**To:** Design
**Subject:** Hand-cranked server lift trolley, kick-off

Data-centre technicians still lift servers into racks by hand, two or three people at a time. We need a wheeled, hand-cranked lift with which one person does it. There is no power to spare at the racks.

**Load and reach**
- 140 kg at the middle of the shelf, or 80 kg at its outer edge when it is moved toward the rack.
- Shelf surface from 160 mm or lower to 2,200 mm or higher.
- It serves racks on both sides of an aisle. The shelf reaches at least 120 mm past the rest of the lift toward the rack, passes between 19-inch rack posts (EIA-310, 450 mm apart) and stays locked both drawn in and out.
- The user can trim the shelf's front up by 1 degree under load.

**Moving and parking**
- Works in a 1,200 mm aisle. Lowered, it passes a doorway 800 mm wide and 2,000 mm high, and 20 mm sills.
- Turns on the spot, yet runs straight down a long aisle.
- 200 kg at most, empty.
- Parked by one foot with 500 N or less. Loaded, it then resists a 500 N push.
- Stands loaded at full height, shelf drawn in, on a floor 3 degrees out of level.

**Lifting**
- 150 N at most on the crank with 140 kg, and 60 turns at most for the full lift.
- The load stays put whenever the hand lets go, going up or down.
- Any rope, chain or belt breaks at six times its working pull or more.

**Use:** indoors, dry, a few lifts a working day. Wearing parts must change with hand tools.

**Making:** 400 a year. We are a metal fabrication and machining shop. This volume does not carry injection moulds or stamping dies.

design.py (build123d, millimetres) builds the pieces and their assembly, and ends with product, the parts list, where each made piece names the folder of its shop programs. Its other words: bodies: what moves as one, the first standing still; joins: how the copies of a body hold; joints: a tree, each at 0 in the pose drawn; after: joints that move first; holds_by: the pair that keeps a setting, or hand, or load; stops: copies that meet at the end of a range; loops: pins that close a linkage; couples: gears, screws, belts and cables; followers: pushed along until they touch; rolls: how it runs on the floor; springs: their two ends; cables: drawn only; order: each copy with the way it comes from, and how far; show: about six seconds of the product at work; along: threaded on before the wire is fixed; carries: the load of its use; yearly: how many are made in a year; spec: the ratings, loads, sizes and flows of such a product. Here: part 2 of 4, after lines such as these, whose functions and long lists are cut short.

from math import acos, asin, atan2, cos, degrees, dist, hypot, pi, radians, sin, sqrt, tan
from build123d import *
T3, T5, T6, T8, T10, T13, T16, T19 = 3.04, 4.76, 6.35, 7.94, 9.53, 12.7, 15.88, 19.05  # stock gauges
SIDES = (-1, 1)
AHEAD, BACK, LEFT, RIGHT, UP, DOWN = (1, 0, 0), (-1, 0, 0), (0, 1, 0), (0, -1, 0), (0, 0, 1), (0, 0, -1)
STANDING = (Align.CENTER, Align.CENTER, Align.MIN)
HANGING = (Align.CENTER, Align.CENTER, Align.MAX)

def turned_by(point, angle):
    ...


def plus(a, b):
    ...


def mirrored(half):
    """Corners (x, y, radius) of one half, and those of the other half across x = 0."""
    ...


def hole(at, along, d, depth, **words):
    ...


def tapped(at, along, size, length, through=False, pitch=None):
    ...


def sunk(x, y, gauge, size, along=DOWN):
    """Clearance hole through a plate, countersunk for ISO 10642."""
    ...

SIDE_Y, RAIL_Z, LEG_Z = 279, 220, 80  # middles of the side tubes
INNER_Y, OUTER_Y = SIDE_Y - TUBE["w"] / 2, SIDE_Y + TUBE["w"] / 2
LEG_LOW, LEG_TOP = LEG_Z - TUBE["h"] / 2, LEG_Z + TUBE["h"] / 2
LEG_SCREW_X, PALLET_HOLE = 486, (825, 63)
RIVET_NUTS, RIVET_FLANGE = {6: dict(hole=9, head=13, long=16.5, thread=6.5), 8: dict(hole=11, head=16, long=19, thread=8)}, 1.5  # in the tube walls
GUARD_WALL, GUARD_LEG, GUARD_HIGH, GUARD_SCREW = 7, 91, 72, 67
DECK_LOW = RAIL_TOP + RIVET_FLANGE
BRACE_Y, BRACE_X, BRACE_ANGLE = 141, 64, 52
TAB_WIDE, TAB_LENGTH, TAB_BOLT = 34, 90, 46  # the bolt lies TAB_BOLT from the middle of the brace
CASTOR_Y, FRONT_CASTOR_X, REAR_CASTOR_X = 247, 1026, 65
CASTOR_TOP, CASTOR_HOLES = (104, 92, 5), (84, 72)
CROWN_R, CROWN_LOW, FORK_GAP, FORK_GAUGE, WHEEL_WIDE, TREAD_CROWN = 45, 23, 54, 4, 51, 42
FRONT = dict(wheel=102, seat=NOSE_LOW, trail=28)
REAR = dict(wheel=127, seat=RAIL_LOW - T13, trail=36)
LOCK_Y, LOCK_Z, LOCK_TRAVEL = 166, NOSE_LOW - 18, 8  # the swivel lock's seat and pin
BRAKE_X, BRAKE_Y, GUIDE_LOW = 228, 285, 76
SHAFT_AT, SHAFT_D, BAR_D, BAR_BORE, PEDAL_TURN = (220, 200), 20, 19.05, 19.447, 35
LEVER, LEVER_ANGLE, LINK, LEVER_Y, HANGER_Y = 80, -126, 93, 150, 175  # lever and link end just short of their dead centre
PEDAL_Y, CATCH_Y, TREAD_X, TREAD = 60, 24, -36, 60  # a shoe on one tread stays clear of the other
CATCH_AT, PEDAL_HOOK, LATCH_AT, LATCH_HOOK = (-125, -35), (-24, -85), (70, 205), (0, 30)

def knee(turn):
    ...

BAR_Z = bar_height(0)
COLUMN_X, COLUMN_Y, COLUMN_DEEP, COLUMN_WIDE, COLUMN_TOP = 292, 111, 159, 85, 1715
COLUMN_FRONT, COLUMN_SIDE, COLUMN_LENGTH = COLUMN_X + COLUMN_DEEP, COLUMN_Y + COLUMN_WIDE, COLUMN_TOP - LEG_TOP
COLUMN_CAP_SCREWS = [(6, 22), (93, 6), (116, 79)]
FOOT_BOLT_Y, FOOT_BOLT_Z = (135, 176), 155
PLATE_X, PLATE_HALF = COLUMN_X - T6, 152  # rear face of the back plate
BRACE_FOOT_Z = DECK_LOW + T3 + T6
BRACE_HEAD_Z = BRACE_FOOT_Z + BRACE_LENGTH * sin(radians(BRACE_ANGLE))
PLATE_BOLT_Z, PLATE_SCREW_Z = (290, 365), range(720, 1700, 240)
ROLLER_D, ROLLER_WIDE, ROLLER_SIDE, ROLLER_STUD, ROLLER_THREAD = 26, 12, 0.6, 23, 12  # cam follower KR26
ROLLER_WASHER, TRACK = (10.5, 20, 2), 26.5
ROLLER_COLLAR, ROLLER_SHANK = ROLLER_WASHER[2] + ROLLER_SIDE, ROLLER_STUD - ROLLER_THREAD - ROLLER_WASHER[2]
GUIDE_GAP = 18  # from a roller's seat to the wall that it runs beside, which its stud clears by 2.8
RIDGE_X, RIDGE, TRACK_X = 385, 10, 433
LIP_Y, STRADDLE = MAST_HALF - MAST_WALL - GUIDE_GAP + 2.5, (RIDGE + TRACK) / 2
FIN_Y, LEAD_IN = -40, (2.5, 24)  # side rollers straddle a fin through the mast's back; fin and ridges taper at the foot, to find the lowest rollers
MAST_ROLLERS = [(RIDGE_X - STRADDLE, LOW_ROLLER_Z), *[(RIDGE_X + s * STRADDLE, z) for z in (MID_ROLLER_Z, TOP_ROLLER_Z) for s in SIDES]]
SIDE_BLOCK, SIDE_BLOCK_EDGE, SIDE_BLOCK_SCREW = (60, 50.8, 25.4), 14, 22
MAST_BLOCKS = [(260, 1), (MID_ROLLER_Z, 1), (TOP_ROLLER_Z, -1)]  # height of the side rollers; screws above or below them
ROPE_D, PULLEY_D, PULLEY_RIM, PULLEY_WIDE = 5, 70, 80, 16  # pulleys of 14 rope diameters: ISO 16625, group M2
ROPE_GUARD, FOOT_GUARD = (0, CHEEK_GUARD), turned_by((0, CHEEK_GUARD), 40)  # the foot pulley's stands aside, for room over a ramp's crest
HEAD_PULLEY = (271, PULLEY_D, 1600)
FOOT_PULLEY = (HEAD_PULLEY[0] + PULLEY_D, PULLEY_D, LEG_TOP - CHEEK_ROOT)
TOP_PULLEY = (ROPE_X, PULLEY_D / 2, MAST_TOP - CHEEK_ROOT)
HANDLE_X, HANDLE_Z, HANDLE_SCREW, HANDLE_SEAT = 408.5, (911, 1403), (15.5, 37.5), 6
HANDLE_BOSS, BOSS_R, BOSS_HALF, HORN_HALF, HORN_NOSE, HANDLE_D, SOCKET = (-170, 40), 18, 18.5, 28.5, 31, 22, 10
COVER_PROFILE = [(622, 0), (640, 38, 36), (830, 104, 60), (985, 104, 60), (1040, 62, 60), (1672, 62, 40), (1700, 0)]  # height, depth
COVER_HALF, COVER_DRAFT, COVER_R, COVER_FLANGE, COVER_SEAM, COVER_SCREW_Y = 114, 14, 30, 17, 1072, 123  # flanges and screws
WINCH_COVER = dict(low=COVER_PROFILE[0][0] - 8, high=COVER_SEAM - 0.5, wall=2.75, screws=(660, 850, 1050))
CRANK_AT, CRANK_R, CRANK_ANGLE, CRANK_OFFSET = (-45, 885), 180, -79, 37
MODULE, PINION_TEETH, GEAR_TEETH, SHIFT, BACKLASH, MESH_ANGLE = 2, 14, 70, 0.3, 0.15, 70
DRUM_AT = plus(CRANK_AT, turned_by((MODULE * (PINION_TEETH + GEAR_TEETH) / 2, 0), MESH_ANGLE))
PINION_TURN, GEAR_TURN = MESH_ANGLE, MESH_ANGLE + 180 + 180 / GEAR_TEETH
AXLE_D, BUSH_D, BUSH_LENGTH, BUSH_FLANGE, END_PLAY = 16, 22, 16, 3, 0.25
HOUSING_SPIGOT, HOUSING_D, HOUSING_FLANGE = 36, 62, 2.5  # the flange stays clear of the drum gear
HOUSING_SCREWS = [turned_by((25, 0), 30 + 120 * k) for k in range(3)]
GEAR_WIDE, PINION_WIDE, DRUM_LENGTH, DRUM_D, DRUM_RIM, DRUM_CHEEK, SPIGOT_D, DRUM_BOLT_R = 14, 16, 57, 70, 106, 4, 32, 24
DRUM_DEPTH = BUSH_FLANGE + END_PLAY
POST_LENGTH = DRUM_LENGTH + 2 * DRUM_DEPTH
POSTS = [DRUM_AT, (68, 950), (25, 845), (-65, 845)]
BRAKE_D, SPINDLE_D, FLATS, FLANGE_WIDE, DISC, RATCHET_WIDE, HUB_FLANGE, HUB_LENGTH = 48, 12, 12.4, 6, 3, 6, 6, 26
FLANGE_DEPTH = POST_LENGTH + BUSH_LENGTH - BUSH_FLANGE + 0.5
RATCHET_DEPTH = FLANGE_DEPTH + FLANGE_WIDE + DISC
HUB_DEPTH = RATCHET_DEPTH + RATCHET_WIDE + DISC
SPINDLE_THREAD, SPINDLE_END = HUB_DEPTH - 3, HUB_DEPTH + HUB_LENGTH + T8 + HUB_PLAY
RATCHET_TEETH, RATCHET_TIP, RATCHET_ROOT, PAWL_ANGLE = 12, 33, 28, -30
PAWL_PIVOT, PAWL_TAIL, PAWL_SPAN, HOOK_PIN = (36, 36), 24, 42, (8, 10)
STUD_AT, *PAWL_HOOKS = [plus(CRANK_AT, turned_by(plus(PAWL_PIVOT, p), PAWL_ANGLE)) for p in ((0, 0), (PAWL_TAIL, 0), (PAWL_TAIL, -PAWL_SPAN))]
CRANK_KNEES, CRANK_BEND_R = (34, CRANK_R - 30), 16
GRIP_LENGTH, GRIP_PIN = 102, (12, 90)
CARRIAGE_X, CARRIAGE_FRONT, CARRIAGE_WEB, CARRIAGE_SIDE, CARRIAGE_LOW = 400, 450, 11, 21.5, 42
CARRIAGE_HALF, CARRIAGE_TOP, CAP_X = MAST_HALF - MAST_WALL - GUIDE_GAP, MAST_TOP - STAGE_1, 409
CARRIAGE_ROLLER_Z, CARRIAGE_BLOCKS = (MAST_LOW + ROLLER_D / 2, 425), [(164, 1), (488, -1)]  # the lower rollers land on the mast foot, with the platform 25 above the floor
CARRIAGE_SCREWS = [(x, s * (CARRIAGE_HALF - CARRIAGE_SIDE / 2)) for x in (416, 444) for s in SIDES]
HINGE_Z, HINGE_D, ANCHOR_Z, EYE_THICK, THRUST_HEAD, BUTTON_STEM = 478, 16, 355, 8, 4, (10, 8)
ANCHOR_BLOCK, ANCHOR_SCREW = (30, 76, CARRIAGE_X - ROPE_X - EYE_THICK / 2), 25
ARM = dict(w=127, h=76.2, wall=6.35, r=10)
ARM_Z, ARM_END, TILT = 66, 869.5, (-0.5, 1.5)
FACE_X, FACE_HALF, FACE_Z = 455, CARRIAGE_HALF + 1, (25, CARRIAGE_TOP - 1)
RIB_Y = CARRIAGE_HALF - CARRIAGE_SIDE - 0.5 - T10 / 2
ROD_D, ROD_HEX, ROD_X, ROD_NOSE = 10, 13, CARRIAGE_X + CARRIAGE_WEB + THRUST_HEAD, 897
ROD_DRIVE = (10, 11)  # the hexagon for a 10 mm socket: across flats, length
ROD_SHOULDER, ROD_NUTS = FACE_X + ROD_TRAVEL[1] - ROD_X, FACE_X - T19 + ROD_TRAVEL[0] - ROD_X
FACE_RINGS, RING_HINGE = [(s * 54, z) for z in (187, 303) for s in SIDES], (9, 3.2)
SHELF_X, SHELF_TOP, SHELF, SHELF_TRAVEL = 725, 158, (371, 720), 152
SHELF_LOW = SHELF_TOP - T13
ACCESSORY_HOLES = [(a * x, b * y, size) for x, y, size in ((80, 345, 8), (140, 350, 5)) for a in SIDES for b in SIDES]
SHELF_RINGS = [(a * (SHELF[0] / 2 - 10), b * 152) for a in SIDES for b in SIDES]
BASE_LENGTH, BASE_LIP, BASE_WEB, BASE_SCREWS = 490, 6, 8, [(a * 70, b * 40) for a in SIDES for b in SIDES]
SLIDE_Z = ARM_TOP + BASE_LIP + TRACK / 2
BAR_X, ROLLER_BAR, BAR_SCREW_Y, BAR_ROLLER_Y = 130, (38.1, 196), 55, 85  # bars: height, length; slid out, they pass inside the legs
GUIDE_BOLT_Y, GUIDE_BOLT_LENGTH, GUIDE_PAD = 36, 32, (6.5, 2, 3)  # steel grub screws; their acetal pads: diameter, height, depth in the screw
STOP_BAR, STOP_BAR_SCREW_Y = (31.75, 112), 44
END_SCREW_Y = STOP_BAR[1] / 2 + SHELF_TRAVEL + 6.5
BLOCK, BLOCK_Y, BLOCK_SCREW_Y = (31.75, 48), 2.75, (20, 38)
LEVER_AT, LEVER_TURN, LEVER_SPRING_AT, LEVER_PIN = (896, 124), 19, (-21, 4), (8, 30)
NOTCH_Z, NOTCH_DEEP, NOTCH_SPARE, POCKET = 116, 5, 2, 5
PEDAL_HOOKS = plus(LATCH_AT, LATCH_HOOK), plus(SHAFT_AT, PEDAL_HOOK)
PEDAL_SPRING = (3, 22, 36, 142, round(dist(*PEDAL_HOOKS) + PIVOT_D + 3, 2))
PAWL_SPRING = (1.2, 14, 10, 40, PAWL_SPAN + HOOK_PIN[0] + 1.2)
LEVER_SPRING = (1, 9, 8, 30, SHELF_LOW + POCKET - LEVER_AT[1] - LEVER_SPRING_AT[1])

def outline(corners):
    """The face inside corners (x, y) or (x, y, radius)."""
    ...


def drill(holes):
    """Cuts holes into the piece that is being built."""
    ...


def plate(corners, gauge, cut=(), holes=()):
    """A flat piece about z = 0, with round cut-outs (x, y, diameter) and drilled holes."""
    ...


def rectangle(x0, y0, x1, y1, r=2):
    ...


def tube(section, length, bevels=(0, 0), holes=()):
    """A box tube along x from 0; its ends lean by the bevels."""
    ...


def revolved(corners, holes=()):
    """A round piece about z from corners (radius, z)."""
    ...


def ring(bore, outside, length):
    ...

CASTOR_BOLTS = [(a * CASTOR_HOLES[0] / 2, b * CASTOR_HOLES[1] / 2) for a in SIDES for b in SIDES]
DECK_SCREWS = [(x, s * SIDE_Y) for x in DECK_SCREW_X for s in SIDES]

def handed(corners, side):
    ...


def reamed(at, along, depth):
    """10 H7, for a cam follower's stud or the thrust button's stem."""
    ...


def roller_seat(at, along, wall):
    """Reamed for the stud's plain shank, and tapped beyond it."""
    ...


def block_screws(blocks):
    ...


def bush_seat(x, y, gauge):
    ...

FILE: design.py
HANDLE_LENGTH, HANDLE_WALL = HANDLE_Z[1] - HANDLE_Z[0] - 2 * (BOSS_HALF - SOCKET) - 0.5, 2


def make_handle_bar():
    return ring(HANDLE_D - 2 * HANDLE_WALL, HANDLE_D, HANDLE_LENGTH)

def cover_body(inset):
    """Both covers as one solid hump, drawn from behind on z = 0; inset gives the inside."""
    (low, _), second, *_, last, (high, _) = COVER_PROFILE
    skirt = [(2 * low - second[0], -second[1]), *COVER_PROFILE[1:-1], (2 * high - last[0], -last[1])]
    half, lean = COVER_HALF - inset / cos(radians(COVER_DRAFT)), tan(radians(COVER_DRAFT))
    with BuildPart() as body:
        with BuildSketch(Plane.YZ):
            add(outline([*skirt, (skirt[-1][0], -100), (skirt[0][0], -100)]))
            if inset:
                offset(amount=-inset)
        extrude(amount=2 * COVER_HALF, both=True)
        with BuildSketch(Plane.XZ):
            Polygon(*mirrored([(half + 25 * lean, -25), (half - 120 * lean, 120)]), align=None)
        extrude(amount=-2 * high, mode=Mode.INTERSECT)
        flanks = [f for f in body.faces() if abs(f.normal_at().X) > 0.9]
        fillet([e for f in flanks for e in f.edges() if e.center().Z > -24], COVER_R - inset)
        split(bisect_by=Plane.XY)
    return body.part


def cover_holes(sizes):
    screws = [hole((s * COVER_SCREW_Y, z, sizes["wall"]), DOWN, 6.5, 4) for z in sizes["screws"] for s in SIDES]
    return screws + [hole((*CRANK_AT, COVER_PROFILE[2][1]), DOWN, BRAKE_D + 2, 8)] * (sizes is WINCH_COVER)


def make_cover(sizes):
    low, high, wall, _ = sizes.values()
    with BuildPart() as cover:
        add(cover_body(0))
        with Locations((0, (low + high) / 2, 0)):
            Box(2 * (COVER_HALF + COVER_FLANGE), high - low, wall, align=STANDING)
            Box(4 * COVER_HALF, high - low, 200, align=STANDING, mode=Mode.INTERSECT)
        add(cover_body(wall), mode=Mode.SUBTRACT)
        drill(cover_holes(sizes))
    return cover.part


# ---- Winch

def tip_radius(count, shift):
    return MODULE * (count / 2 + 1 + shift)


def gear_outline(count, shift):
    """Involute teeth of 20 degrees, the first on +x."""
    pressure = radians(20)
    base, tip = MODULE * count / 2 * cos(pressure), tip_radius(count, shift)
    root = tip - 2.25 * MODULE
    start = max(base, root + 0.1 * MODULE)

    def half_angle(r):
        a = acos(base / r)
        return degrees((pi / 2 + 2 * shift * tan(pressure) - BACKLASH / MODULE) / count + tan(pressure) - pressure - tan(a) + a)

    flank = [(root, half_angle(max(base, root))), *[(r, half_angle(r)) for r in (start, (start + tip) / 2, tip)]]
    with BuildSketch() as sketch:
        with BuildLine():
            for k in range(count):
                rise, fall = ([turned_by((r, 0), 360 * k / count + s * a) for r, a in flank] for s in SIDES)
                for points in (rise, fall):
                    Line(points[:2])
                    ThreePointArc(points[1:])
                RadiusArc(fall[-1], rise[-1], tip)
                Line(fall[0], turned_by((root, 0), 360 * (k + 1) / count - flank[0][1]))
        make_face()
    return sketch.face()


DRUM_BOLTS = [turned_by((DRUM_BOLT_R, 0), 45 + 90 * k) for k in range(4)]
GEAR_HOLES = [tapped((x, y, GEAR_WIDE), DOWN, 8, GEAR_WIDE, True) for x, y in DRUM_BOLTS]
ROPE_END_Z, ROPE_SCREW_BORE = GEAR_WIDE + 4.5, 20  # the rope starts at the gear, and winds toward the line of the head pulley
DRUM_HOLES = [*[hole((x, y, DRUM_LENGTH), DOWN, 8.5, DRUM_LENGTH - GEAR_WIDE + 1, countersink=17.92) for x, y in DRUM_BOLTS],
              hole((DRUM_D / 2, 0, ROPE_END_Z), BACK, ROPE_D + 0.5, 19), hole((DRUM_BOLT_R, 0, DRUM_LENGTH), DOWN, 6.6, ROPE_SCREW_BORE),
              tapped((DRUM_BOLT_R, 0, DRUM_LENGTH - ROPE_SCREW_BORE), DOWN, 6, DRUM_LENGTH - ROPE_SCREW_BORE - ROPE_END_Z + 2)]  # the rope's end and its set screw
DRUM = [(SPIGOT_D / 2 - 0.52, 0), (SPIGOT_D / 2 - 0.02, 0.5), (SPIGOT_D / 2 - 0.02, GEAR_WIDE), (DRUM_D / 2, GEAR_WIDE), (DRUM_D / 2, DRUM_LENGTH - DRUM_CHEEK),
        (DRUM_RIM / 2 - 1, DRUM_LENGTH - DRUM_CHEEK), (DRUM_RIM / 2, DRUM_LENGTH - DRUM_CHEEK + 1), (DRUM_RIM / 2, DRUM_LENGTH)]


def make_gear():
    with BuildPart() as gear:
        extrude(gear_outline(GEAR_TEETH, -SHIFT), GEAR_WIDE, dir=UP)
        Hole(SPIGOT_D / 2)
        drill(GEAR_HOLES)
    return gear.part


def make_drum():
    return revolved([(BUSH_D / 2, 0), *DRUM, (BUSH_D / 2, DRUM_LENGTH)], DRUM_HOLES)


HOUSING_HOLES = [hole((x, y, HOUSING_FLANGE), DOWN, 4.5, HOUSING_FLANGE + 1, countersink=8.96) for x, y in HOUSING_SCREWS]


def make_bush_housing():
    """Holds the pinion shaft's inner bush, and comes off the back plate with it."""
    spigot, recess = HOUSING_SPIGOT / 2 - 0.02, 14.5
    return revolved([(BUSH_D / 2, -T6), (spigot, -T6), (spigot, 0), (HOUSING_D / 2, 0), (HOUSING_D / 2, HOUSING_FLANGE), (recess, HOUSING_FLANGE), (recess, 0), (BUSH_D / 2, 0)], HOUSING_HOLES)


JOURNAL_R = AXLE_D / 2 - 0.02
POST_HOLES = [tapped((0, 0, z), way, 8, 16) for z, way in ((0, UP), (POST_LENGTH, DOWN))]


def make_post():
    """Spaces the winch plate; one of them is the drum's axle."""
    return revolved([(0, 0), (JOURNAL_R, 0), (JOURNAL_R, POST_LENGTH), (0, POST_LENGTH)], POST_HOLES)


WINCH_PLATE_HOLES = [bush_seat(*CRANK_AT, T6), *[hole((x, y, T6 / 2), DOWN, 8.2, T6 + 1) for x, y in (*POSTS, STUD_AT)], tapped((*PAWL_HOOKS[1], T6 / 2), DOWN, 6, T6, True)]


def make_winch_plate():
    return plate([(*plus(POSTS[k], reach), 12) for k, reach in ((3, (-15, -17)), (2, (12, -17)), (1, (20, 12)), (0, (-8, 20)))] + [(CRANK_AT[0] - 35, CRANK_AT[1] + 20, 20)],
                 T6, [(*plus(DRUM_AT, turned_by((DRUM_BOLT_R, 0), GEAR_TURN)), 10)], WINCH_PLATE_HOLES)  # the window passes the rope's set screw


PINION_END, FLAT_END = DRUM_DEPTH + PINION_WIDE, FLANGE_DEPTH + FLANGE_WIDE - 0.5
PINION_SHAFT = [(JOURNAL_R - 0.8, -12), (JOURNAL_R, -11.2), (JOURNAL_R, DRUM_DEPTH), (tip_radius(PINION_TEETH, SHIFT), DRUM_DEPTH), (tip_radius(PINION_TEETH, SHIFT), PINION_END),
                (10, PINION_END, 1), (10, DRUM_DEPTH + DRUM_LENGTH), (JOURNAL_R, DRUM_DEPTH + DRUM_LENGTH), (JOURNAL_R, FLAT_END), (SPINDLE_D / 2, FLAT_END),
                (SPINDLE_D / 2, SPINDLE_END - 1), (SPINDLE_D / 2 - 1, SPINDLE_END)]
SPINDLE_HOLES = [tapped((0, 0, SPINDLE_END), DOWN, 6, 13)]

def make_pinion_shaft():
    with BuildPart() as shaft:
        add(revolved([(0, PINION_SHAFT[0][1]), *PINION_SHAFT, (0, SPINDLE_END)], SPINDLE_HOLES))
        with BuildSketch(Plane.XY.offset(DRUM_DEPTH)):
            Circle(20)
            add(gear_outline(PINION_TEETH, SHIFT), mode=Mode.SUBTRACT)
        extrude(amount=PINION_WIDE, mode=Mode.SUBTRACT)
        with Locations([(0, s * (FLATS / 2 + 2), FLANGE_DEPTH) for s in SIDES]):
            Box(AXLE_D, 4, FLANGE_WIDE, align=STANDING, mode=Mode.SUBTRACT)  # flats for the brake flange
    return shaft.part


def make_brake_flange():
    with BuildPart() as flange:
        with BuildSketch() as keyhole:
            Circle(AXLE_D / 2 + 0.3)
            Rectangle(2 * AXLE_D, FLATS + 0.3, mode=Mode.INTERSECT)
            fillet(keyhole.vertices(), 1)
        through = extrude(amount=FLANGE_WIDE, mode=Mode.PRIVATE)
        Cylinder(BRAKE_D / 2, FLANGE_WIDE, align=STANDING)
        add(through, mode=Mode.SUBTRACT)
    return flange.part


def make_friction_disc():
    return ring(SPINDLE_D + 0.4, BRAKE_D, DISC)


RATCHET_HOLES = [hole((0, 0, RATCHET_WIDE / 2), DOWN, SPINDLE_D + 0.2, RATCHET_WIDE + 1)]
PAWL_HOLES = [hole((0, 0, T6 / 2), DOWN, 8.2, T6 + 1), tapped((PAWL_TAIL, 0, T6 / 2), DOWN, 6, T6, True)]


def make_ratchet_wheel():
    corners = [(*turned_by((r, 0), -360 * k / RATCHET_TEETH), 0.6) for k in range(RATCHET_TEETH) for r in (RATCHET_ROOT, RATCHET_TIP)]
    return plate(corners, RATCHET_WIDE, holes=RATCHET_HOLES)


def make_pawl():
    x, y = RATCHET_ROOT - PAWL_PIVOT[0], -PAWL_PIVOT[1]
    return plate([(x + 0.05, y + 0.05, 0.8), (x + 8, y + 0.05, 1), (10, -7, 3), (PAWL_TAIL + 7, -7, 5), (PAWL_TAIL + 7, 7, 5), (-10, 12, 10), (-10, -6, 10), (x + 3, y + 20, 10)], T6, holes=PAWL_HOLES)


STUD_HEX, STUD_HIGH = 17, RATCHET_DEPTH - POST_LENGTH - T6 - 0.2
STUD_GROOVE = STUD_HIGH + T6 + 0.5  # for a DIN 6799 clip of size 6
STUD_TAIL = [(3.2, -17), (4, -16.2), (4, 0)]
STUD_NOSE = [(4, STUD_HIGH), (4, STUD_GROOVE), (3, STUD_GROOVE), (3, STUD_GROOVE + 0.8), (4, STUD_GROOVE + 0.8), (4, STUD_GROOVE + 2), (3.5, STUD_GROOVE + 2.5)]


def make_pawl_stud():
    with BuildPart() as stud:
        add(revolved([(0, STUD_TAIL[0][1]), *STUD_TAIL, *STUD_NOSE[1:], (0, STUD_NOSE[-1][1])]))
        with BuildSketch():
            RegularPolygon(STUD_HEX / 2, 6, major_radius=False)
        extrude(amount=STUD_HIGH)
    return stud.part


HUB_D, HUB_NECK, HUB_THREAD, HUB_BORE, HUB_SCREW = 45, 20, 14, 12.5, 16.5

HUB_HOLES = [tapped((s * HUB_SCREW, 0, HUB_LENGTH), DOWN, 6, 14) for s in SIDES]
CRANK_HUB = [(BRAKE_D / 2, 0), (BRAKE_D / 2, HUB_FLANGE), (HUB_D / 2, HUB_FLANGE), (HUB_D / 2, HUB_LENGTH), (HUB_NECK / 2, HUB_LENGTH), (HUB_NECK / 2, HUB_LENGTH + T8)]


def make_crank_hub():
    """Screws along the pinion shaft, M12, and clamps the load brake; it stays on when crank and cover come off."""
    end = CRANK_HUB[-1][1]
    return revolved([(SPINDLE_D / 2, 0), *CRANK_HUB, (SPINDLE_D / 2, end)], [hole((0, 0, end), DOWN, HUB_BORE, end - HUB_THREAD), *HUB_HOLES])


CRANK_WIDE, CRANK_EYE, CRANK_TAIL = 34, HUB_NECK + 0.3, 10
CRANK_ARM_HOLES = [tapped((CRANK_R, 0, CRANK_OFFSET + T8), DOWN, 10, T8, True), *[hole((s * HUB_SCREW, 0, T8), DOWN, 6.4, T8 + 1) for s in SIDES]]
CRANK_BEND = degrees(atan2(CRANK_OFFSET, CRANK_KNEES[1] - CRANK_KNEES[0]))


def make_crank_arm():
    with BuildPart() as arm:
        with BuildSketch(Plane.XZ):
            with BuildLine():
                FilletPolyline((-CRANK_WIDE, T8 / 2), (CRANK_KNEES[0], T8 / 2), (CRANK_KNEES[1], CRANK_OFFSET + T8 / 2), (CRANK_R + CRANK_WIDE, CRANK_OFFSET + T8 / 2), radius=CRANK_BEND_R + T8 / 2)
                offset(amount=T8 / 2)
            make_face()
        extrude(amount=CRANK_WIDE, both=True)
        with BuildSketch():
            SlotCenterPoint(((CRANK_R - CRANK_TAIL) / 2, 0), (CRANK_R, 0), CRANK_WIDE)
            Circle(CRANK_EYE / 2, mode=Mode.SUBTRACT)
        extrude(amount=2 * CRANK_OFFSET, both=True, mode=Mode.INTERSECT)
        drill(CRANK_ARM_HOLES)
    return arm.part


GRIP = [(16, 0), (17, 1), (17, 5, 3), *[(14.5 + (-1) ** (k + 1), 15 + 12 * k, 20) for k in range(7)], (18, GRIP_LENGTH - 5, 3), (18, GRIP_LENGTH - 1), (17, GRIP_LENGTH)]
GRIP_BORE, GRIP_RECESS, GRIP_SEAT = GRIP_PIN[0] + 0.3, 20, GRIP_PIN[1] - 1


def make_grip():
    return revolved([(GRIP_BORE / 2, 0), *GRIP, (GRIP_RECESS / 2, GRIP_LENGTH), (GRIP_RECESS / 2, GRIP_SEAT), (GRIP_BORE / 2, GRIP_SEAT)])


# ---- Carriage and platform

CARRIAGE_LENGTH, CARRIAGE_DEEP = CARRIAGE_TOP - CARRIAGE_LOW, CARRIAGE_FRONT - CARRIAGE_X
CARRIAGE_HALF_SECTION = [(0, CARRIAGE_HALF, 2), (CARRIAGE_DEEP, CARRIAGE_HALF, 1), (CARRIAGE_DEEP, CARRIAGE_HALF - CARRIAGE_SIDE, 1), (CARRIAGE_WEB, CARRIAGE_HALF - CARRIAGE_SIDE, 3)]
CARRIAGE_SECTION = [*CARRIAGE_HALF_SECTION, *handed(reversed(CARRIAGE_HALF_SECTION), -1)]
CARRIAGE_HOLES = [
    *[h for s in SIDES for z in CARRIAGE_ROLLER_Z for h in roller_seat((TRACK_X - CARRIAGE_X, s * CARRIAGE_HALF, z - CARRIAGE_LOW), (0, -s, 0), CARRIAGE_SIDE)],
    *[tapped((0, y, z - CARRIAGE_LOW), AHEAD, 8, 17) for y, z in block_screws(CARRIAGE_BLOCKS)],
    *[hole((0, 0, ANCHOR_Z + s * ANCHOR_SCREW - CARRIAGE_LOW), AHEAD, 9, CARRIAGE_WEB + 1) for s in SIDES],
    *[hole((TRACK_X - CARRIAGE_X, s * CARRIAGE_HALF, HINGE_Z - CARRIAGE_LOW), (0, -s, 0), HINGE_D - 0.5, CARRIAGE_SIDE + 2, ream=HINGE_D + 0.03) for s in SIDES],
    hole((0, 0, ANCHOR_Z - CARRIAGE_LOW), AHEAD, 12.5, CARRIAGE_WEB + 1), reamed((0, 0, ARM_Z - CARRIAGE_LOW), AHEAD, CARRIAGE_WEB + 2),
    *[tapped((x - CARRIAGE_X, y, CARRIAGE_LENGTH), DOWN, 4, 9) for x, y in CARRIAGE_SCREWS]]


def make_carriage():
    with BuildPart() as carriage:
        extrude(outline(CARRIAGE_SECTION), CARRIAGE_LENGTH)
        drill(CARRIAGE_HOLES)
    return carriage.part


def make_carriage_cap():
    return plate(rectangle(CAP_X - CARRIAGE_X, -CARRIAGE_HALF, FACE_X + T6 - CARRIAGE_X, CARRIAGE_HALF, 3), T3, [(x - CARRIAGE_X, y, 4.5) for x, y in CARRIAGE_SCREWS])


ANCHOR_HOLES = [tapped((0, y, ANCHOR_BLOCK[2]), DOWN, size, ANCHOR_BLOCK[2], True) for y, size in ((0, 12), (-ANCHOR_SCREW, 8), (ANCHOR_SCREW, 8))]


def make_anchor_block():
    """Stays on the carriage; the rope's eye is bolted to it from behind."""
    with BuildPart() as block:
        Box(*ANCHOR_BLOCK, align=STANDING)
        drill(ANCHOR_HOLES)
    return block.part


STEM_R = BUTTON_STEM[0] / 2 + 0.04  # knurled
THRUST_BUTTON = [(STEM_R - 0.6, -BUTTON_STEM[1]), (STEM_R, 0.6 - BUTTON_STEM[1]), (STEM_R, 0), (12, 0), (12, THRUST_HEAD - 1), (11, THRUST_HEAD)]


def make_thrust_button():
    return revolved([(0, -BUTTON_STEM[1]), *THRUST_BUTTON, (0, THRUST_HEAD)])


HINGE_GROOVE = CARRIAGE_HALF + 0.5  # for DIN 6799 clips of size 12
HINGE_PIN_END = [(JOURNAL_R, HINGE_GROOVE), (6, HINGE_GROOVE), (6, HINGE_GROOVE + 1.35), (JOURNAL_R, HINGE_GROOVE + 1.35), (JOURNAL_R, HINGE_GROOVE + 4.5), (JOURNAL_R - 0.8, HINGE_GROOVE + 5.3)]


def make_hinge_pin():
    half = [*HINGE_PIN_END, (0, HINGE_PIN_END[-1][1])]
    return revolved([*handed(reversed(half), -1), *half])


FACE_HOLES = [tapped((y, z, T6 / 2), DOWN, 5, T6, True) for y, z in FACE_RINGS]
RIB_HOLES = [hole((0, 0, T10 / 2), DOWN, 16.272, T10 + 1)]
TILT_NUT_HOLES = [tapped((0, 0, T19 / 2), DOWN, ROD_D, T19, True)]


def make_face_plate():
    return plate(rectangle(-FACE_HALF, FACE_Z[0], FACE_HALF, FACE_Z[1], 3), T6, [(0, ARM_Z, 18)], FACE_HOLES)


def make_rib():
    """Stiffens the face plate and hangs on the hinge pin."""
    front, low = FACE_X - TRACK_X, CARRIAGE_LOW - HINGE_Z
    return plate([(front, low), (front, 20), (-16, 20, 12), (-16, low, 8)], T10, holes=RIB_HOLES)


def make_tilt_nut():
    return plate(rectangle(T10 / 2 - RIB_Y, -16, RIB_Y - T10 / 2, 16, 0), T19, holes=TILT_NUT_HOLES)


ARM_X = FACE_X + T6
ARM_HOLES = [tapped((SHELF_X + x - ARM_X, y, ARM["h"] / 2), DOWN, 6, ARM["wall"], True) for x, y in BASE_SCREWS]


def make_arm():
    return tube(ARM, ARM_END - ARM_X, holes=ARM_HOLES)


def make_lock_bar():
    """Closes the arm; its five notches take the shelf lever; the outer ones reach past the shelf's end stops."""
    top, end = NOTCH_Z + NOTCH_DEEP - ARM_Z, SHELF_TRAVEL + NOTCH_SPARE + 14
    with BuildPart() as bar:
        with BuildSketch():
            add(outline(mirrored([(ARM["w"] / 2, -ARM["h"] / 2, 8), (ARM["w"] / 2, 20, 5), (end, top - 18, 4), (end, top, 2)])))
            Circle(8.25, mode=Mode.SUBTRACT)
            with Locations((0, top)):
                with GridLocations(SHELF_TRAVEL / 2, 0, 3, 1):
                    Rectangle(T5 + 1, 2 * NOTCH_DEEP + 3, mode=Mode.SUBTRACT)
                with GridLocations(2 * SHELF_TRAVEL, 0, 2, 1):
                    Rectangle(T5 + 1 + NOTCH_SPARE, 2 * NOTCH_DEEP + 3, mode=Mode.SUBTRACT)
        extrude(amount=T5 / 2, both=True)
    return bar.part


ROD_LENGTH, ROD_RELIEF = ROD_NOSE - ROD_X, (7.7, 3)
ROD_THREAD = ROD_SHOULDER - ROD_RELIEF[1]
ROD_TIP = [(3.5, 0), (ROD_D / 2, 1.5), (ROD_D / 2, ROD_THREAD), (ROD_RELIEF[0] / 2, ROD_THREAD), (ROD_RELIEF[0] / 2, ROD_SHOULDER)]


def make_tilt_rod():
    """Hexagon bar, threaded M10 at the carriage; its shoulder ends the tilt upward, two jammed nuts downward."""
    with BuildPart() as rod:
        add(revolved([(0, 0), *ROD_TIP, (0, ROD_SHOULDER)]))
        for flats, length in ((ROD_HEX, ROD_LENGTH - ROD_DRIVE[1]), (ROD_DRIVE[0], ROD_LENGTH)):
            with BuildSketch(Plane.XY.offset(ROD_SHOULDER)):
                RegularPolygon(flats / 2, 6, major_radius=False)
            extrude(amount=length - ROD_SHOULDER)
    return rod.part


BASE_WALL_X = BAR_X - T19 / 2 - GUIDE_GAP
BASE_EDGE, BASE_HIGH = BASE_WALL_X + GUIDE_GAP - 3, TRACK + 2 * BASE_LIP
BASE_SECTION = mirrored([(BASE_EDGE, 0, 1), (BASE_EDGE, BASE_LIP, 1), (BASE_WALL_X, BASE_LIP, 1), (BASE_WALL_X, BASE_LIP + TRACK, 1), (BASE_EDGE, BASE_LIP + TRACK, 1),
                         (BASE_EDGE, BASE_HIGH, 1), (BASE_WALL_X - 8, BASE_HIGH, 3), (BASE_WALL_X - 8, BASE_WEB, 4)])
BASE_HOLES = [*[hole((x, BASE_WEB, y), RIGHT, 6.7, BASE_WEB + 1, countersink=13.44) for x, y in BASE_SCREWS], *[tapped((0, BASE_WEB, s * END_SCREW_Y), RIGHT, 8, BASE_WEB, True) for s in SIDES]]


def make_slide_base():
    with BuildPart() as base:
        extrude(outline(BASE_SECTION), BASE_LENGTH / 2, both=True)
        drill(BASE_HOLES)
    return base.part


BAR_SCREWS = [(a * BAR_X, b * BAR_SCREW_Y) for a in SIDES for b in SIDES]
SMALL_SCREWS = [*[(0, s * STOP_BAR_SCREW_Y) for s in SIDES], *[(LEVER_AT[0] - SHELF_X, s * y) for s in SIDES for y in BLOCK_SCREW_Y]]
SHELF_HOLES = [*[sunk(x, y, T13, 8) for x, y in BAR_SCREWS], *[sunk(x, y, T13, 5) for x, y in SMALL_SCREWS],
               *[tapped((x, y, T13 / 2), DOWN, 5, T13, True) for x, y in SHELF_RINGS],
               *[tapped((x, y, T13 / 2), DOWN, size, T13, True) for x, y, size in ACCESSORY_HOLES],
               hole((LEVER_AT[0] + LEVER_SPRING_AT[0] - SHELF_X, 0, -T13 / 2), UP, LEVER_SPRING[1] + 0.5, POCKET)]


def make_shelf():
    """Its short side enters a 19-inch rack, 450 between posts."""
    return plate(rectangle(-SHELF[0] / 2, -SHELF[1] / 2, SHELF[0] / 2, SHELF[1] / 2, 6), T13, holes=SHELF_HOLES)


def bar(sizes, holes):
    """A flat bar on edge under the shelf, along y, with its top on z = 0."""
    with BuildPart() as piece:
        Box(T19, sizes[1], sizes[0], align=HANGING)
        drill(holes)
    return piece.part


ROLLER_BAR_HOLES = [h for s in SIDES for h in (tapped((0, s * BAR_SCREW_Y, 0), DOWN, 8, 20), tapped((T19 / 2, s * GUIDE_BOLT_Y, SLIDE_Z - SHELF_LOW), BACK, 10, T19, True),
                                               *roller_seat((T19 / 2, s * BAR_ROLLER_Y, SLIDE_Z - SHELF_LOW), BACK, T19))]
STOP_BAR_HOLES = [tapped((0, s * STOP_BAR_SCREW_Y, 0), DOWN, 5, 15) for s in SIDES]
BLOCK_MIDDLE = BLOCK_Y + BLOCK[1] / 2
BLOCK_HOLES = [*[tapped((0, y - BLOCK_MIDDLE, 0), DOWN, 5, 14) for y in BLOCK_SCREW_Y], hole((0, -BLOCK[1] / 2, LEVER_AT[1] - SHELF_LOW), LEFT, LEVER_PIN[0] + 0.1, LEVER_PIN[1] / 2 - BLOCK_Y)]
SHELF_LEVER_HOLES = [hole((0, 0, T5 / 2), DOWN, LEVER_PIN[0] + 0.2, T5 + 1)]
TANG = (25, 85, -34, -15)  # the lever's handle: from, to, underside, top


def make_roller_bar():
    return bar(ROLLER_BAR, ROLLER_BAR_HOLES)


def make_stop_bar():
    return bar(STOP_BAR, STOP_BAR_HOLES)


def make_lever_block():
    return bar(BLOCK, BLOCK_HOLES)


def make_shelf_lever():
    """Its tail lies in a notch of the lock bar; its two horns meet the shelf at the ends of its stroke."""
    (x, seat), low, top, turn = LEVER_SPRING_AT, NOTCH_Z - LEVER_AT[1], SHELF_LOW - LEVER_AT[1], radians(LEVER_TURN)
    horn = (top - 12 * sin(turn)) / cos(turn)
    return plate([(-26.5, low), (-26.5, seat), (x - 2, seat), (x - 2, seat + 5, 1), (x + 2, seat + 5, 1), (x + 2, seat), (-12, seat, 1), (-12, horn), (0, 12, 3), (9, top), (13, top), (13, 0, 5), (22, TANG[3], 5),
                  (TANG[1], TANG[3], 2), (TANG[1], TANG[2], 2), (2, TANG[2], 10), (-9, low, 3)], T5, holes=SHELF_LEVER_HOLES)


# ---- Bought parts

def hexagon(flats, height, z=0, mode=Mode.ADD):
    extrude(Pos(0, 0, z) * outline([turned_by((flats / sqrt(3), 0), 60 * k) for k in range(6)]), height, mode=mode)


def make_screw(name):
    standard, size = name.split(" M")
    d, length = map(int, size.split("x"))
    with BuildPart() as screw:
        Cylinder(d / 2, length, align=HANGING)
        top = {"ISO7380": 0.55 * d, "ISO4762": d}.get(standard, 0)
        if standard == "ISO7380":
            r = {4: 3.8, 5: 4.75}.get(d, 0.875 * d)
            add(revolved([(0, 0), (r, 0), (r, top, 0.8 * top), (0, top)]))
        elif standard == "ISO4762":
            Cylinder(0.75 * d + 0.5, top, align=STANDING)
        elif standard == "ISO10642":
            Cone(d / 2, 1.12 * d, 0.62 * d, align=HANGING)
        if standard == "ISO4017":
            hexagon(13, 5.3)  # M8
        else:
            hexagon(0.55 * d, -0.35 * d, top, Mode.SUBTRACT)
    return screw.part


def make_guide_pad():
    """The end of its screw lies on z = 0."""
    d, high, deep = GUIDE_PAD
    with BuildPart() as pad:
        with Locations((0, 0, -deep)):
            Cylinder(d / 2, deep + high, align=STANDING)
    return pad.part


def make_guide_bolt():
    with BuildPart() as screw:
        Cylinder(5, GUIDE_BOLT_LENGTH, align=HANGING)
        hexagon(5, 6, -GUIDE_BOLT_LENGTH, Mode.SUBTRACT)
        add(make_guide_pad(), mode=Mode.SUBTRACT)
    return screw.part


def make_nut(d, high=None):
    """A plain nut of that height, or a nylon-insert nut."""
    flats, body, collar = {6: (10, 5.2, 1.8), 8: (13, 6.8, 2.4), 10: (16, 8.4, 3)}[d]
    with BuildPart() as nut:
        hexagon(flats, high or body)
        Cylinder(0.45 * flats, high or body + collar, align=STANDING)
        Hole(d / 2)
    return nut.part


SHOULDER_SCREWS = {8: (11, 13, 5.5), 10: (13, 16, 7), 12: (16, 18, 9)}  # by the shoulder's diameter: length of the thread, diameter and height of the head


def make_shoulder_screw(d, length):
    """ISO 7379; the shoulder seats on z = 0."""
    threaded, head, high = SHOULDER_SCREWS[d]
    with BuildPart() as screw:
        Cylinder(d / 2 - 1, threaded, align=HANGING)
        Cylinder(d / 2, length, align=STANDING)
        with Locations((0, 0, length)):
            Cylinder(head / 2, high, align=STANDING)
        hexagon(d / 2, -4, length + high, Mode.SUBTRACT)
    return screw.part


def make_rivet_nut(d):
    body, head, long, threaded = RIVET_NUTS[d].values()
    return revolved([(d / 2, -long), (body / 2, -long), (body / 2, 0), (head / 2, 0), (head / 2, RIVET_FLANGE), (d / 2 + 0.5, RIVET_FLANGE), (d / 2 + 0.5, threaded - long), (d / 2, threaded - long)])

def make_clip(groove, outside, thick, gap):
    with BuildPart() as clip:
        add(ring(groove, outside, thick))
        Box(outside, gap, thick, align=(Align.MIN, Align.CENTER, Align.MIN), mode=Mode.SUBTRACT)
    return clip.part


def make_bush():
    return revolved([(AXLE_D / 2, BUSH_FLANGE - BUSH_LENGTH), (BUSH_D / 2, BUSH_FLANGE - BUSH_LENGTH), (BUSH_D / 2, 0), (14, 0), (14, BUSH_FLANGE), (AXLE_D / 2, BUSH_FLANGE)])


def make_roller_stud():
    """With both side plates; its washer seats on z = 0."""
    seat, top = ROLLER_WASHER[2], ROLLER_COLLAR + ROLLER_WIDE
    with BuildPart() as stud:
        add(revolved([(0, seat - ROLLER_STUD), (5, seat - ROLLER_STUD), (5, seat), (9, seat), (9, ROLLER_COLLAR - 0.05), (7, ROLLER_COLLAR - 0.05),
                      (7, top + 0.05), (9, top + 0.05), (9, top + ROLLER_SIDE), (0, top + ROLLER_SIDE)]))
        hexagon(5, -5, top + ROLLER_SIDE, Mode.SUBTRACT)
    return stud.part


def make_roller():
    top = ROLLER_COLLAR + ROLLER_WIDE
    return revolved([(7.02, ROLLER_COLLAR), (ROLLER_D / 2, ROLLER_COLLAR, 0.5), (ROLLER_D / 2, top, 0.5), (7.02, top)])


ROD_END_D = 10  # bore in the ball (H7)
ROD_END_TH = 10  # thread
ROD_END_PITCH = 1.5  # thread pitch
ROD_END_B = 14  # ball width
ROD_END_C = 10.5  # eye width
ROD_END_HEAD = 28  # eye diameter
ROD_END_BALL = 19.05  # ball diameter
ROD_END_H = 48  # ball's centre to the end of the stud
ROD_END_TL = 29  # thread length


def make_rod_end_body():
    with BuildPart() as body:
        with Locations(Location((0, 0, 0), (90, 0, 0))):
            Cylinder(ROD_END_HEAD / 2, ROD_END_C)
        fillet(body.edges().filter_by(GeomType.CIRCLE), ROD_END_C * 0.15)
        with BuildSketch(Plane.XZ):  # half of the neck and stud, turned about z
            with BuildLine():
                Polyline((0, -ROD_END_BALL / 4 - ROD_END_HEAD / 4), (ROD_END_TH * 0.58, -ROD_END_BALL / 4 - ROD_END_HEAD / 4), (ROD_END_TH * 0.56, -ROD_END_HEAD / 2 - ROD_END_PITCH), (ROD_END_TH / 2, ROD_END_TL - ROD_END_H), (ROD_END_TH / 2, ROD_END_PITCH - ROD_END_H), (ROD_END_TH / 2 - ROD_END_PITCH * 0.7, -ROD_END_H), (0, -ROD_END_H), close=True)
            make_face()
        revolve(axis=Axis.Z)
        with Locations(Location((0, ROD_END_C / 2, 0), (90, 0, 0)), Location((0, -ROD_END_C / 2, 0), (90, 0, 0))):
            Cylinder(ROD_END_BALL * 0.35 + ROD_END_HEAD * 0.15, ROD_END_C * 0.1, mode=Mode.SUBTRACT)  # the race lies a little below the eye's faces
        Sphere(ROD_END_BALL / 2 + 0.03, mode=Mode.SUBTRACT)
    return body.part


def make_rod_end_ball():
    with BuildPart() as ball:
        Sphere(ROD_END_BALL / 2)
        Box(ROD_END_BALL, ROD_END_B, ROD_END_BALL, mode=Mode.INTERSECT)
        with Locations(Location((0, 0, 0), (90, 0, 0))):
            Cylinder(ROD_END_D / 2, ROD_END_B, mode=Mode.SUBTRACT)
    return ball.part


def make_castor_top():
    with BuildPart() as top:
        with BuildSketch():
            RectangleRounded(*CASTOR_TOP[:2], 8)
            with Locations(CASTOR_BOLTS):
                Circle(4.5, mode=Mode.SUBTRACT)
        extrude(amount=-CASTOR_TOP[2])
        Cylinder(CROWN_R - 6, CROWN_LOW - 10.2, align=HANGING)  # ball race
        Cylinder(8, CROWN_LOW + 1, align=HANGING)  # king pin
        with Locations((0, 0, -CROWN_LOW - 0.2)):
            Cylinder(13, 3, align=HANGING)
    return top.part


def axle(castor):
    return -castor["trail"], 0, castor["wheel"] / 2 - castor["seat"]

def make_castor_fork(castor):
    x, _, z = axle(castor)
    outside = FORK_GAP / 2 + FORK_GAUGE
    with BuildPart() as fork:
        with BuildSketch(Plane.XZ):
            with Locations((x, z)):
                Circle(20)
            with Locations((1, 2 - CROWN_LOW)):
                Rectangle(60, 4)
            make_hull()
            with Locations(Location((0.62 * x, z + 0.38 * (-CROWN_LOW - z)), -18)):
                Rectangle(10, 15, mode=Mode.SUBTRACT)
        extrude(amount=outside, both=True)
        Box(400, FORK_GAP, 400, mode=Mode.SUBTRACT)
        with Locations((0, 0, -CROWN_LOW)):
            Cylinder(CROWN_R, 10, align=STANDING)
            Hole(8.1)
        if castor is FRONT:
            with Locations([(0, s * CROWN_R, LOCK_Z - castor["seat"]) for s in SIDES]):
                Box(6.4, 14, 12, mode=Mode.SUBTRACT)  # notches for the swivel lock
        with Locations(Location((x, 0, z), (90, 0, 0))):
            Cylinder(6, 2 * outside)
        for s in SIDES:
            with BuildSketch(Plane((x, s * outside, z), z_dir=(0, s, 0))):
                RegularPolygon(9, 6, major_radius=False)
            extrude(amount=7)
    return fork.part


def make_wheel_tread(castor):
    r, half = castor["wheel"] / 2, WHEEL_WIDE / 2
    with BuildPart() as tread:
        with BuildSketch(Plane.XZ):
            with Locations((r - TREAD_CROWN, 0)):
                Circle(TREAD_CROWN)
            add(outline(rectangle(0.7 * r, -half, r + 1, half, 0)), mode=Mode.INTERSECT)
        revolve(axis=Axis.Z)
    return tread.part


def make_wheel_centre(castor):
    r, half, hub = 0.35 * castor["wheel"], WHEEL_WIDE / 2 - 1, FORK_GAP / 2 - 0.2
    side = [(6.1, hub), (16, hub), (16, 12), (r - 5, 12), (r - 5, half), (r, half)]
    with BuildPart() as centre:
        add(revolved([*side, *handed(reversed(side), -1)]))
        with PolarLocations(r / 2 + 6, 8):
            Box(r - 16, 3, 2 * half - 4)  # ribs
    return centre.part


LOCK_REACH = CASTOR_Y - CROWN_R - 1.5 - LOCK_Y


def make_lock_body():
    with BuildPart() as body:
        Cylinder(6, LOCK_REACH, align=HANGING)
        hexagon(14, 5)
        Hole(3.03)
    return body.part


def make_lock_pin():
    with BuildPart() as pin:
        add(revolved([(0, 0.5 - LOCK_REACH - LOCK_TRAVEL), (3, 0.5 - LOCK_REACH - LOCK_TRAVEL), (3, 5), (4.5, 5), (4.5, 13), (0, 13)]))
        with Locations(Location((0, 0, 26), (90, 0, 0))):
            Torus(17, 1.5)  # pull ring
    return pin.part


def make_ring_clip():
    """Screwed down at the origin; its eye lies toward +x."""
    with BuildPart() as clip:
        with BuildSketch():
            add(outline([(-6, -6, 5), (RING_HINGE[0], -6), (RING_HINGE[0], 6), (-6, 6, 5)]))
            Circle(2.75, mode=Mode.SUBTRACT)
        extrude(amount=1.5)
        with Locations(Location((RING_HINGE[0], 0, RING_HINGE[1]), (90, 0, 0))):
            Cylinder(RING_HINGE[1] - 0.1, 12)
            Hole(1.6)
    return clip.part


def make_strap_ring():
    """A triangle of 3 mm wire; its bar lies on y."""
    with BuildPart() as triangle:
        with BuildSketch(Plane.XZ):
            Circle(1.5)
        sweep(path=outline([(0, -17, 4), (24, 0, 4), (0, 17, 4)]).outer_wire())
    return triangle.part


def make_rope_turns():
    """The three turns that stay on the drum."""
    with BuildPart() as turns:
        with BuildSketch(Plane.XZ):
            with Locations([((DRUM_D + ROPE_D) / 2, k * (ROPE_D - 0.2)) for k in range(3)]):
                Circle(ROPE_D / 2)
        revolve(axis=Axis.Z)
    return turns.part


def make_rope_eye():
    with BuildPart() as eye:
        Cylinder(14, EYE_THICK)
        with Locations(Location((0, 35, 0), (90, 0, 0))):
            Cylinder(EYE_THICK / 2 - 0.1, 50)  # swaged on the rope
        Hole(6.2)
    return eye.part


def make_lever_grip():
    start, end, low, top = TANG
    with BuildPart() as grip:
        with Locations(((start + end + 3) / 2, (low + top) / 2)):
            Box(end + 3 - start, top - low + 8, 18)
        fillet(grip.edges().filter_by(Axis.X), 8)
        with Locations(((start + end) / 2, (low + top) / 2)):
            Box(end - start, top - low, T5 - 0.06, mode=Mode.SUBTRACT)
    return grip.part


# ---- Places

def flat(x, y, z, turn=0):
    return Location((x, y, z), (0, 0, turn))


def sideways(x, y, z, turn=0):
    """For pieces drawn as seen from the right side: their z points to -y."""
    return Pos(x, y, z) * Rot(90, 0, 0) * Rot(0, 0, turn)


def facing(x, y, z, turn=0):
    """For pieces drawn as seen from the front: their z points to +x."""
    return Location(Plane.YZ.shift_origin((0, y, z)).offset(x)) * Rot(0, 0, turn)


def behind(at, depth, turn=0):
    """For pieces drawn as seen from behind, at a depth behind the back plate."""
    return Location(Plane((PLATE_X - depth, -at[0], at[1]), x_dir=RIGHT, z_dir=BACK)) * Rot(0, 0, turn)


def aim(x, y, z, way):
    return Location(Plane((x, y, z), z_dir=way))


def hooked(frame, ends, sizes):
    """The place of a tension spring whose hooks go round two pins that stand on frame."""
    (x0, y0), (x1, y1) = ends
    return frame * flat(x0, y0, 0, 90 + degrees(atan2(y1 - y0, x1 - x0))) * Rot(90, 0, 0) * lifted((dist(*ends) - sizes[4]) / 2)


def spot(place):
    return [round(v, 3) for v in place.position]


def flip(side):
    return Rot(90 - 90 * side, 0, 0)


def lifted(z):
    return Pos(0, 0, z)


def on_blocks(blocks, y=0):
    return [p * Pos(s * STRADDLE, y, SIDE_BLOCK[2]) for p in blocks for s in SIDES]


OVER = Rot(180, 0, 0)
FRONT_CASTORS = [Pos(FRONT_CASTOR_X, s * CASTOR_Y, FRONT["seat"]) for s in SIDES]
REAR_CASTORS = [Pos(REAR_CASTOR_X, s * CASTOR_Y, REAR["seat"]) for s in SIDES]
FRONT_WHEELS = [p * sideways(*axle(FRONT)) for p in FRONT_CASTORS]
REAR_WHEELS = [p * sideways(*axle(REAR)) for p in REAR_CASTORS]
LOCKS = [Location(Plane((FRONT_CASTOR_X, s * LOCK_Y, LOCK_Z), x_dir=AHEAD, z_dir=(0, -s, 0))) for s in SIDES]
GUARDS = [flat(0, s * OUTER_Y, RAIL_Z, -45 - 45 * s) for s in SIDES]
LEG_SCREWS = [Pos(LEG_SCREW_X, s * SIDE_Y, LEG_TOP + RIVET_FLANGE) for s in SIDES]
BRACE_BOLTS = [Pos(BRACE_X - TAB_BOLT, s * BRACE_Y, BRACE_FOOT_Z) for s in SIDES]
BRACE_SCREWS = [behind((s * BRACE_Y, BRACE_HEAD_Z + TAB_BOLT), T6) for s in SIDES]
GUARD_SCREWS = [p * q for p in GUARDS for q in (aim(GUARD_SCREW, -RIVET_FLANGE, 0, RIGHT), aim(-RIVET_FLANGE, GUARD_SCREW, 0, BACK))]
KNEES = [aim(knee(0)[0], s * (LEVER_Y + T10 / 2), knee(0)[1], (0, s, 0)) for s in SIDES]
LINK_Y = LEVER_Y + T10 / 2 + ROLLER_WASHER[2] + ROD_END_B / 2
LINK_ANGLE = degrees(atan2(knee(0)[1] - BAR_Z, knee(0)[0] - BRAKE_X))
LINKS = [sideways(BRAKE_X, s * LINK_Y, BAR_Z, LINK_ANGLE) for s in SIDES]
ROD_ENDS = [p * facing(LINK, 0, 0) for p in LINKS]
CATCH = aim(SHAFT_AT[0] + CATCH_AT[0], CATCH_Y + T10 / 2, SHAFT_AT[1] + CATCH_AT[1], LEFT)
SPRING_PINS = [aim(x, y + s * T10 / 2, z, (0, s, 0)) for s, y, (x, z) in zip(SIDES, (PEDAL_Y, CATCH_Y), PEDAL_HOOKS)]
PEDAL_SPRING_AT = hooked(sideways(0, (PEDAL_Y + CATCH_Y) / 2, 0), PEDAL_HOOKS, PEDAL_SPRING)
PULLEYS = [sideways(*HEAD_PULLEY), sideways(*FOOT_PULLEY, 180), facing(*TOP_PULLEY, 180)]
ROPE_GUARDS = [p * q for p, q in zip(PULLEYS, (Pos(ROPE_GUARD), Pos(FOOT_GUARD) * OVER, Pos(ROPE_GUARD)))]  # the foot guard's nut faces inward, away from the mast rollers
BRACKETS = [Pos(HANDLE_X, s * COLUMN_SIDE, z) * flip(s) for z in HANDLE_Z for s in SIDES]
DRUM_PLACE = behind(DRUM_AT, DRUM_DEPTH, GEAR_TURN)
CRANK = behind(CRANK_AT, HUB_DEPTH + HUB_LENGTH, CRANK_ANGLE)
GRIP_PLACE = CRANK * Pos(CRANK_R, 0, CRANK_OFFSET + T8)
STUD = behind(STUD_AT, POST_LENGTH + T6)
PAWL = behind(STUD_AT, RATCHET_DEPTH - 0.2 + T6 / 2, PAWL_ANGLE)
PAWL_SPRING_AT = hooked(behind((0, 0), POST_LENGTH + T6 + STUD_HIGH / 2), PAWL_HOOKS, PAWL_SPRING)
SHELF_LEVER = sideways(LEVER_AT[0], 0, LEVER_AT[1])
LEVER_SPRING_PLACE = Pos(LEVER_AT[0] + LEVER_SPRING_AT[0], 0, LEVER_AT[1] + LEVER_SPRING_AT[1])
ROLLER_BARS = [flat(SHELF_X + s * BAR_X, 0, SHELF_LOW, 90 + 90 * s) for s in SIDES]
FIXED_BLOCKS = [facing(COLUMN_X, FIN_Y, z, 90 - 90 * way) for z, way in MAST_BLOCKS]
MOVING_BLOCKS = [facing(CARRIAGE_X, FIN_Y, z, 90 + 90 * way) * OVER for z, way in CARRIAGE_BLOCKS]
MAST_STUDS = [aim(x, s * COLUMN_Y, z, (0, -s, 0)) for s in SIDES for x, z in MAST_ROLLERS] + on_blocks(FIXED_BLOCKS)
CARRIAGE_STUDS = [aim(TRACK_X, s * CARRIAGE_HALF, z, (0, s, 0)) for z in CARRIAGE_ROLLER_Z for s in SIDES] + on_blocks(MOVING_BLOCKS)
GUIDE_BOLTS = [p * aim(T19 / 2, s * GUIDE_BOLT_Y, SLIDE_Z - SHELF_LOW, AHEAD) for p in ROLLER_BARS for s in SIDES]
SHELF_STUDS = [p * aim(T19 / 2, s * BAR_ROLLER_Y, SLIDE_Z - SHELF_LOW, AHEAD) for p in ROLLER_BARS for s in SIDES]
FACE_CLIPS = [facing(ARM_X, y, z, -90) for y, z in FACE_RINGS]
SHELF_CLIPS = [flat(SHELF_X + x, y, SHELF_LOW, 0 if x > 0 else 180) * OVER for x, y in SHELF_RINGS]
RING_EYE = Pos(RING_HINGE[0], 0, RING_HINGE[1])

SCREWS = {  # name: standard size, places; every screw and stud without a nylon-insert nut goes in with medium thread locker
    "Front castor screw": ("ISO10642 M8x25", [p * Pos(x, y, T10) for p in FRONT_CASTORS for x, y in CASTOR_BOLTS]),
    "Rear castor bolt": ("ISO4017 M8x16", [p * Pos(x, y, -CASTOR_TOP[2]) * OVER for p in REAR_CASTORS for x, y in CASTOR_BOLTS]),
    "Leg screw": ("ISO7380 M8x25", [p * lifted(2) for p in LEG_SCREWS]),  # fills a spare thread in each leg
    "Deck screw": ("ISO7380 M6x25", [Pos(x, y, DECK_LOW + T3) for x, y in DECK_SCREWS]),
    "Guard screw": ("ISO7380 M6x20", [p * lifted(1.6) for p in GUARD_SCREWS]),
    "Brace bolt": ("ISO7380 M8x35", [p * lifted(2) for p in BRACE_BOLTS]),
    "Brace screw": ("ISO7380 M8x30", [p * lifted(2) for p in BRACE_SCREWS]),
    "Bar set screw": ("ISO4026 M6x10", [aim(BRAKE_X, s * BRAKE_Y, BAR_Z - BAR_D / 2 - 10, DOWN) for s in SIDES]),
    "Knee bolt": ("ISO4762 M10x25", [p * lifted(ROLLER_WASHER[2] + ROD_END_B) for p in KNEES]),
    "Foot bolt": ("ISO7380 M8x20", [aim(COLUMN_FRONT, s * y, FOOT_BOLT_Z, AHEAD) for s in SIDES for y in FOOT_BOLT_Y]),
    "Back plate bolt": ("ISO4017 M8x20", [behind((s * BRACE_Y, z), 0) for s in SIDES for z in PLATE_BOLT_Z]),
    "Back plate screw": ("ISO7380 M8x20", [behind((s * BRACE_Y, z), 0) for s in SIDES for z in PLATE_SCREW_Z]),
    "Column cap screw": ("ISO7380 M5x12", [Pos(COLUMN_X + x, s * (COLUMN_Y + y), COLUMN_TOP + T3) for s in SIDES for x, y in COLUMN_CAP_SCREWS]),
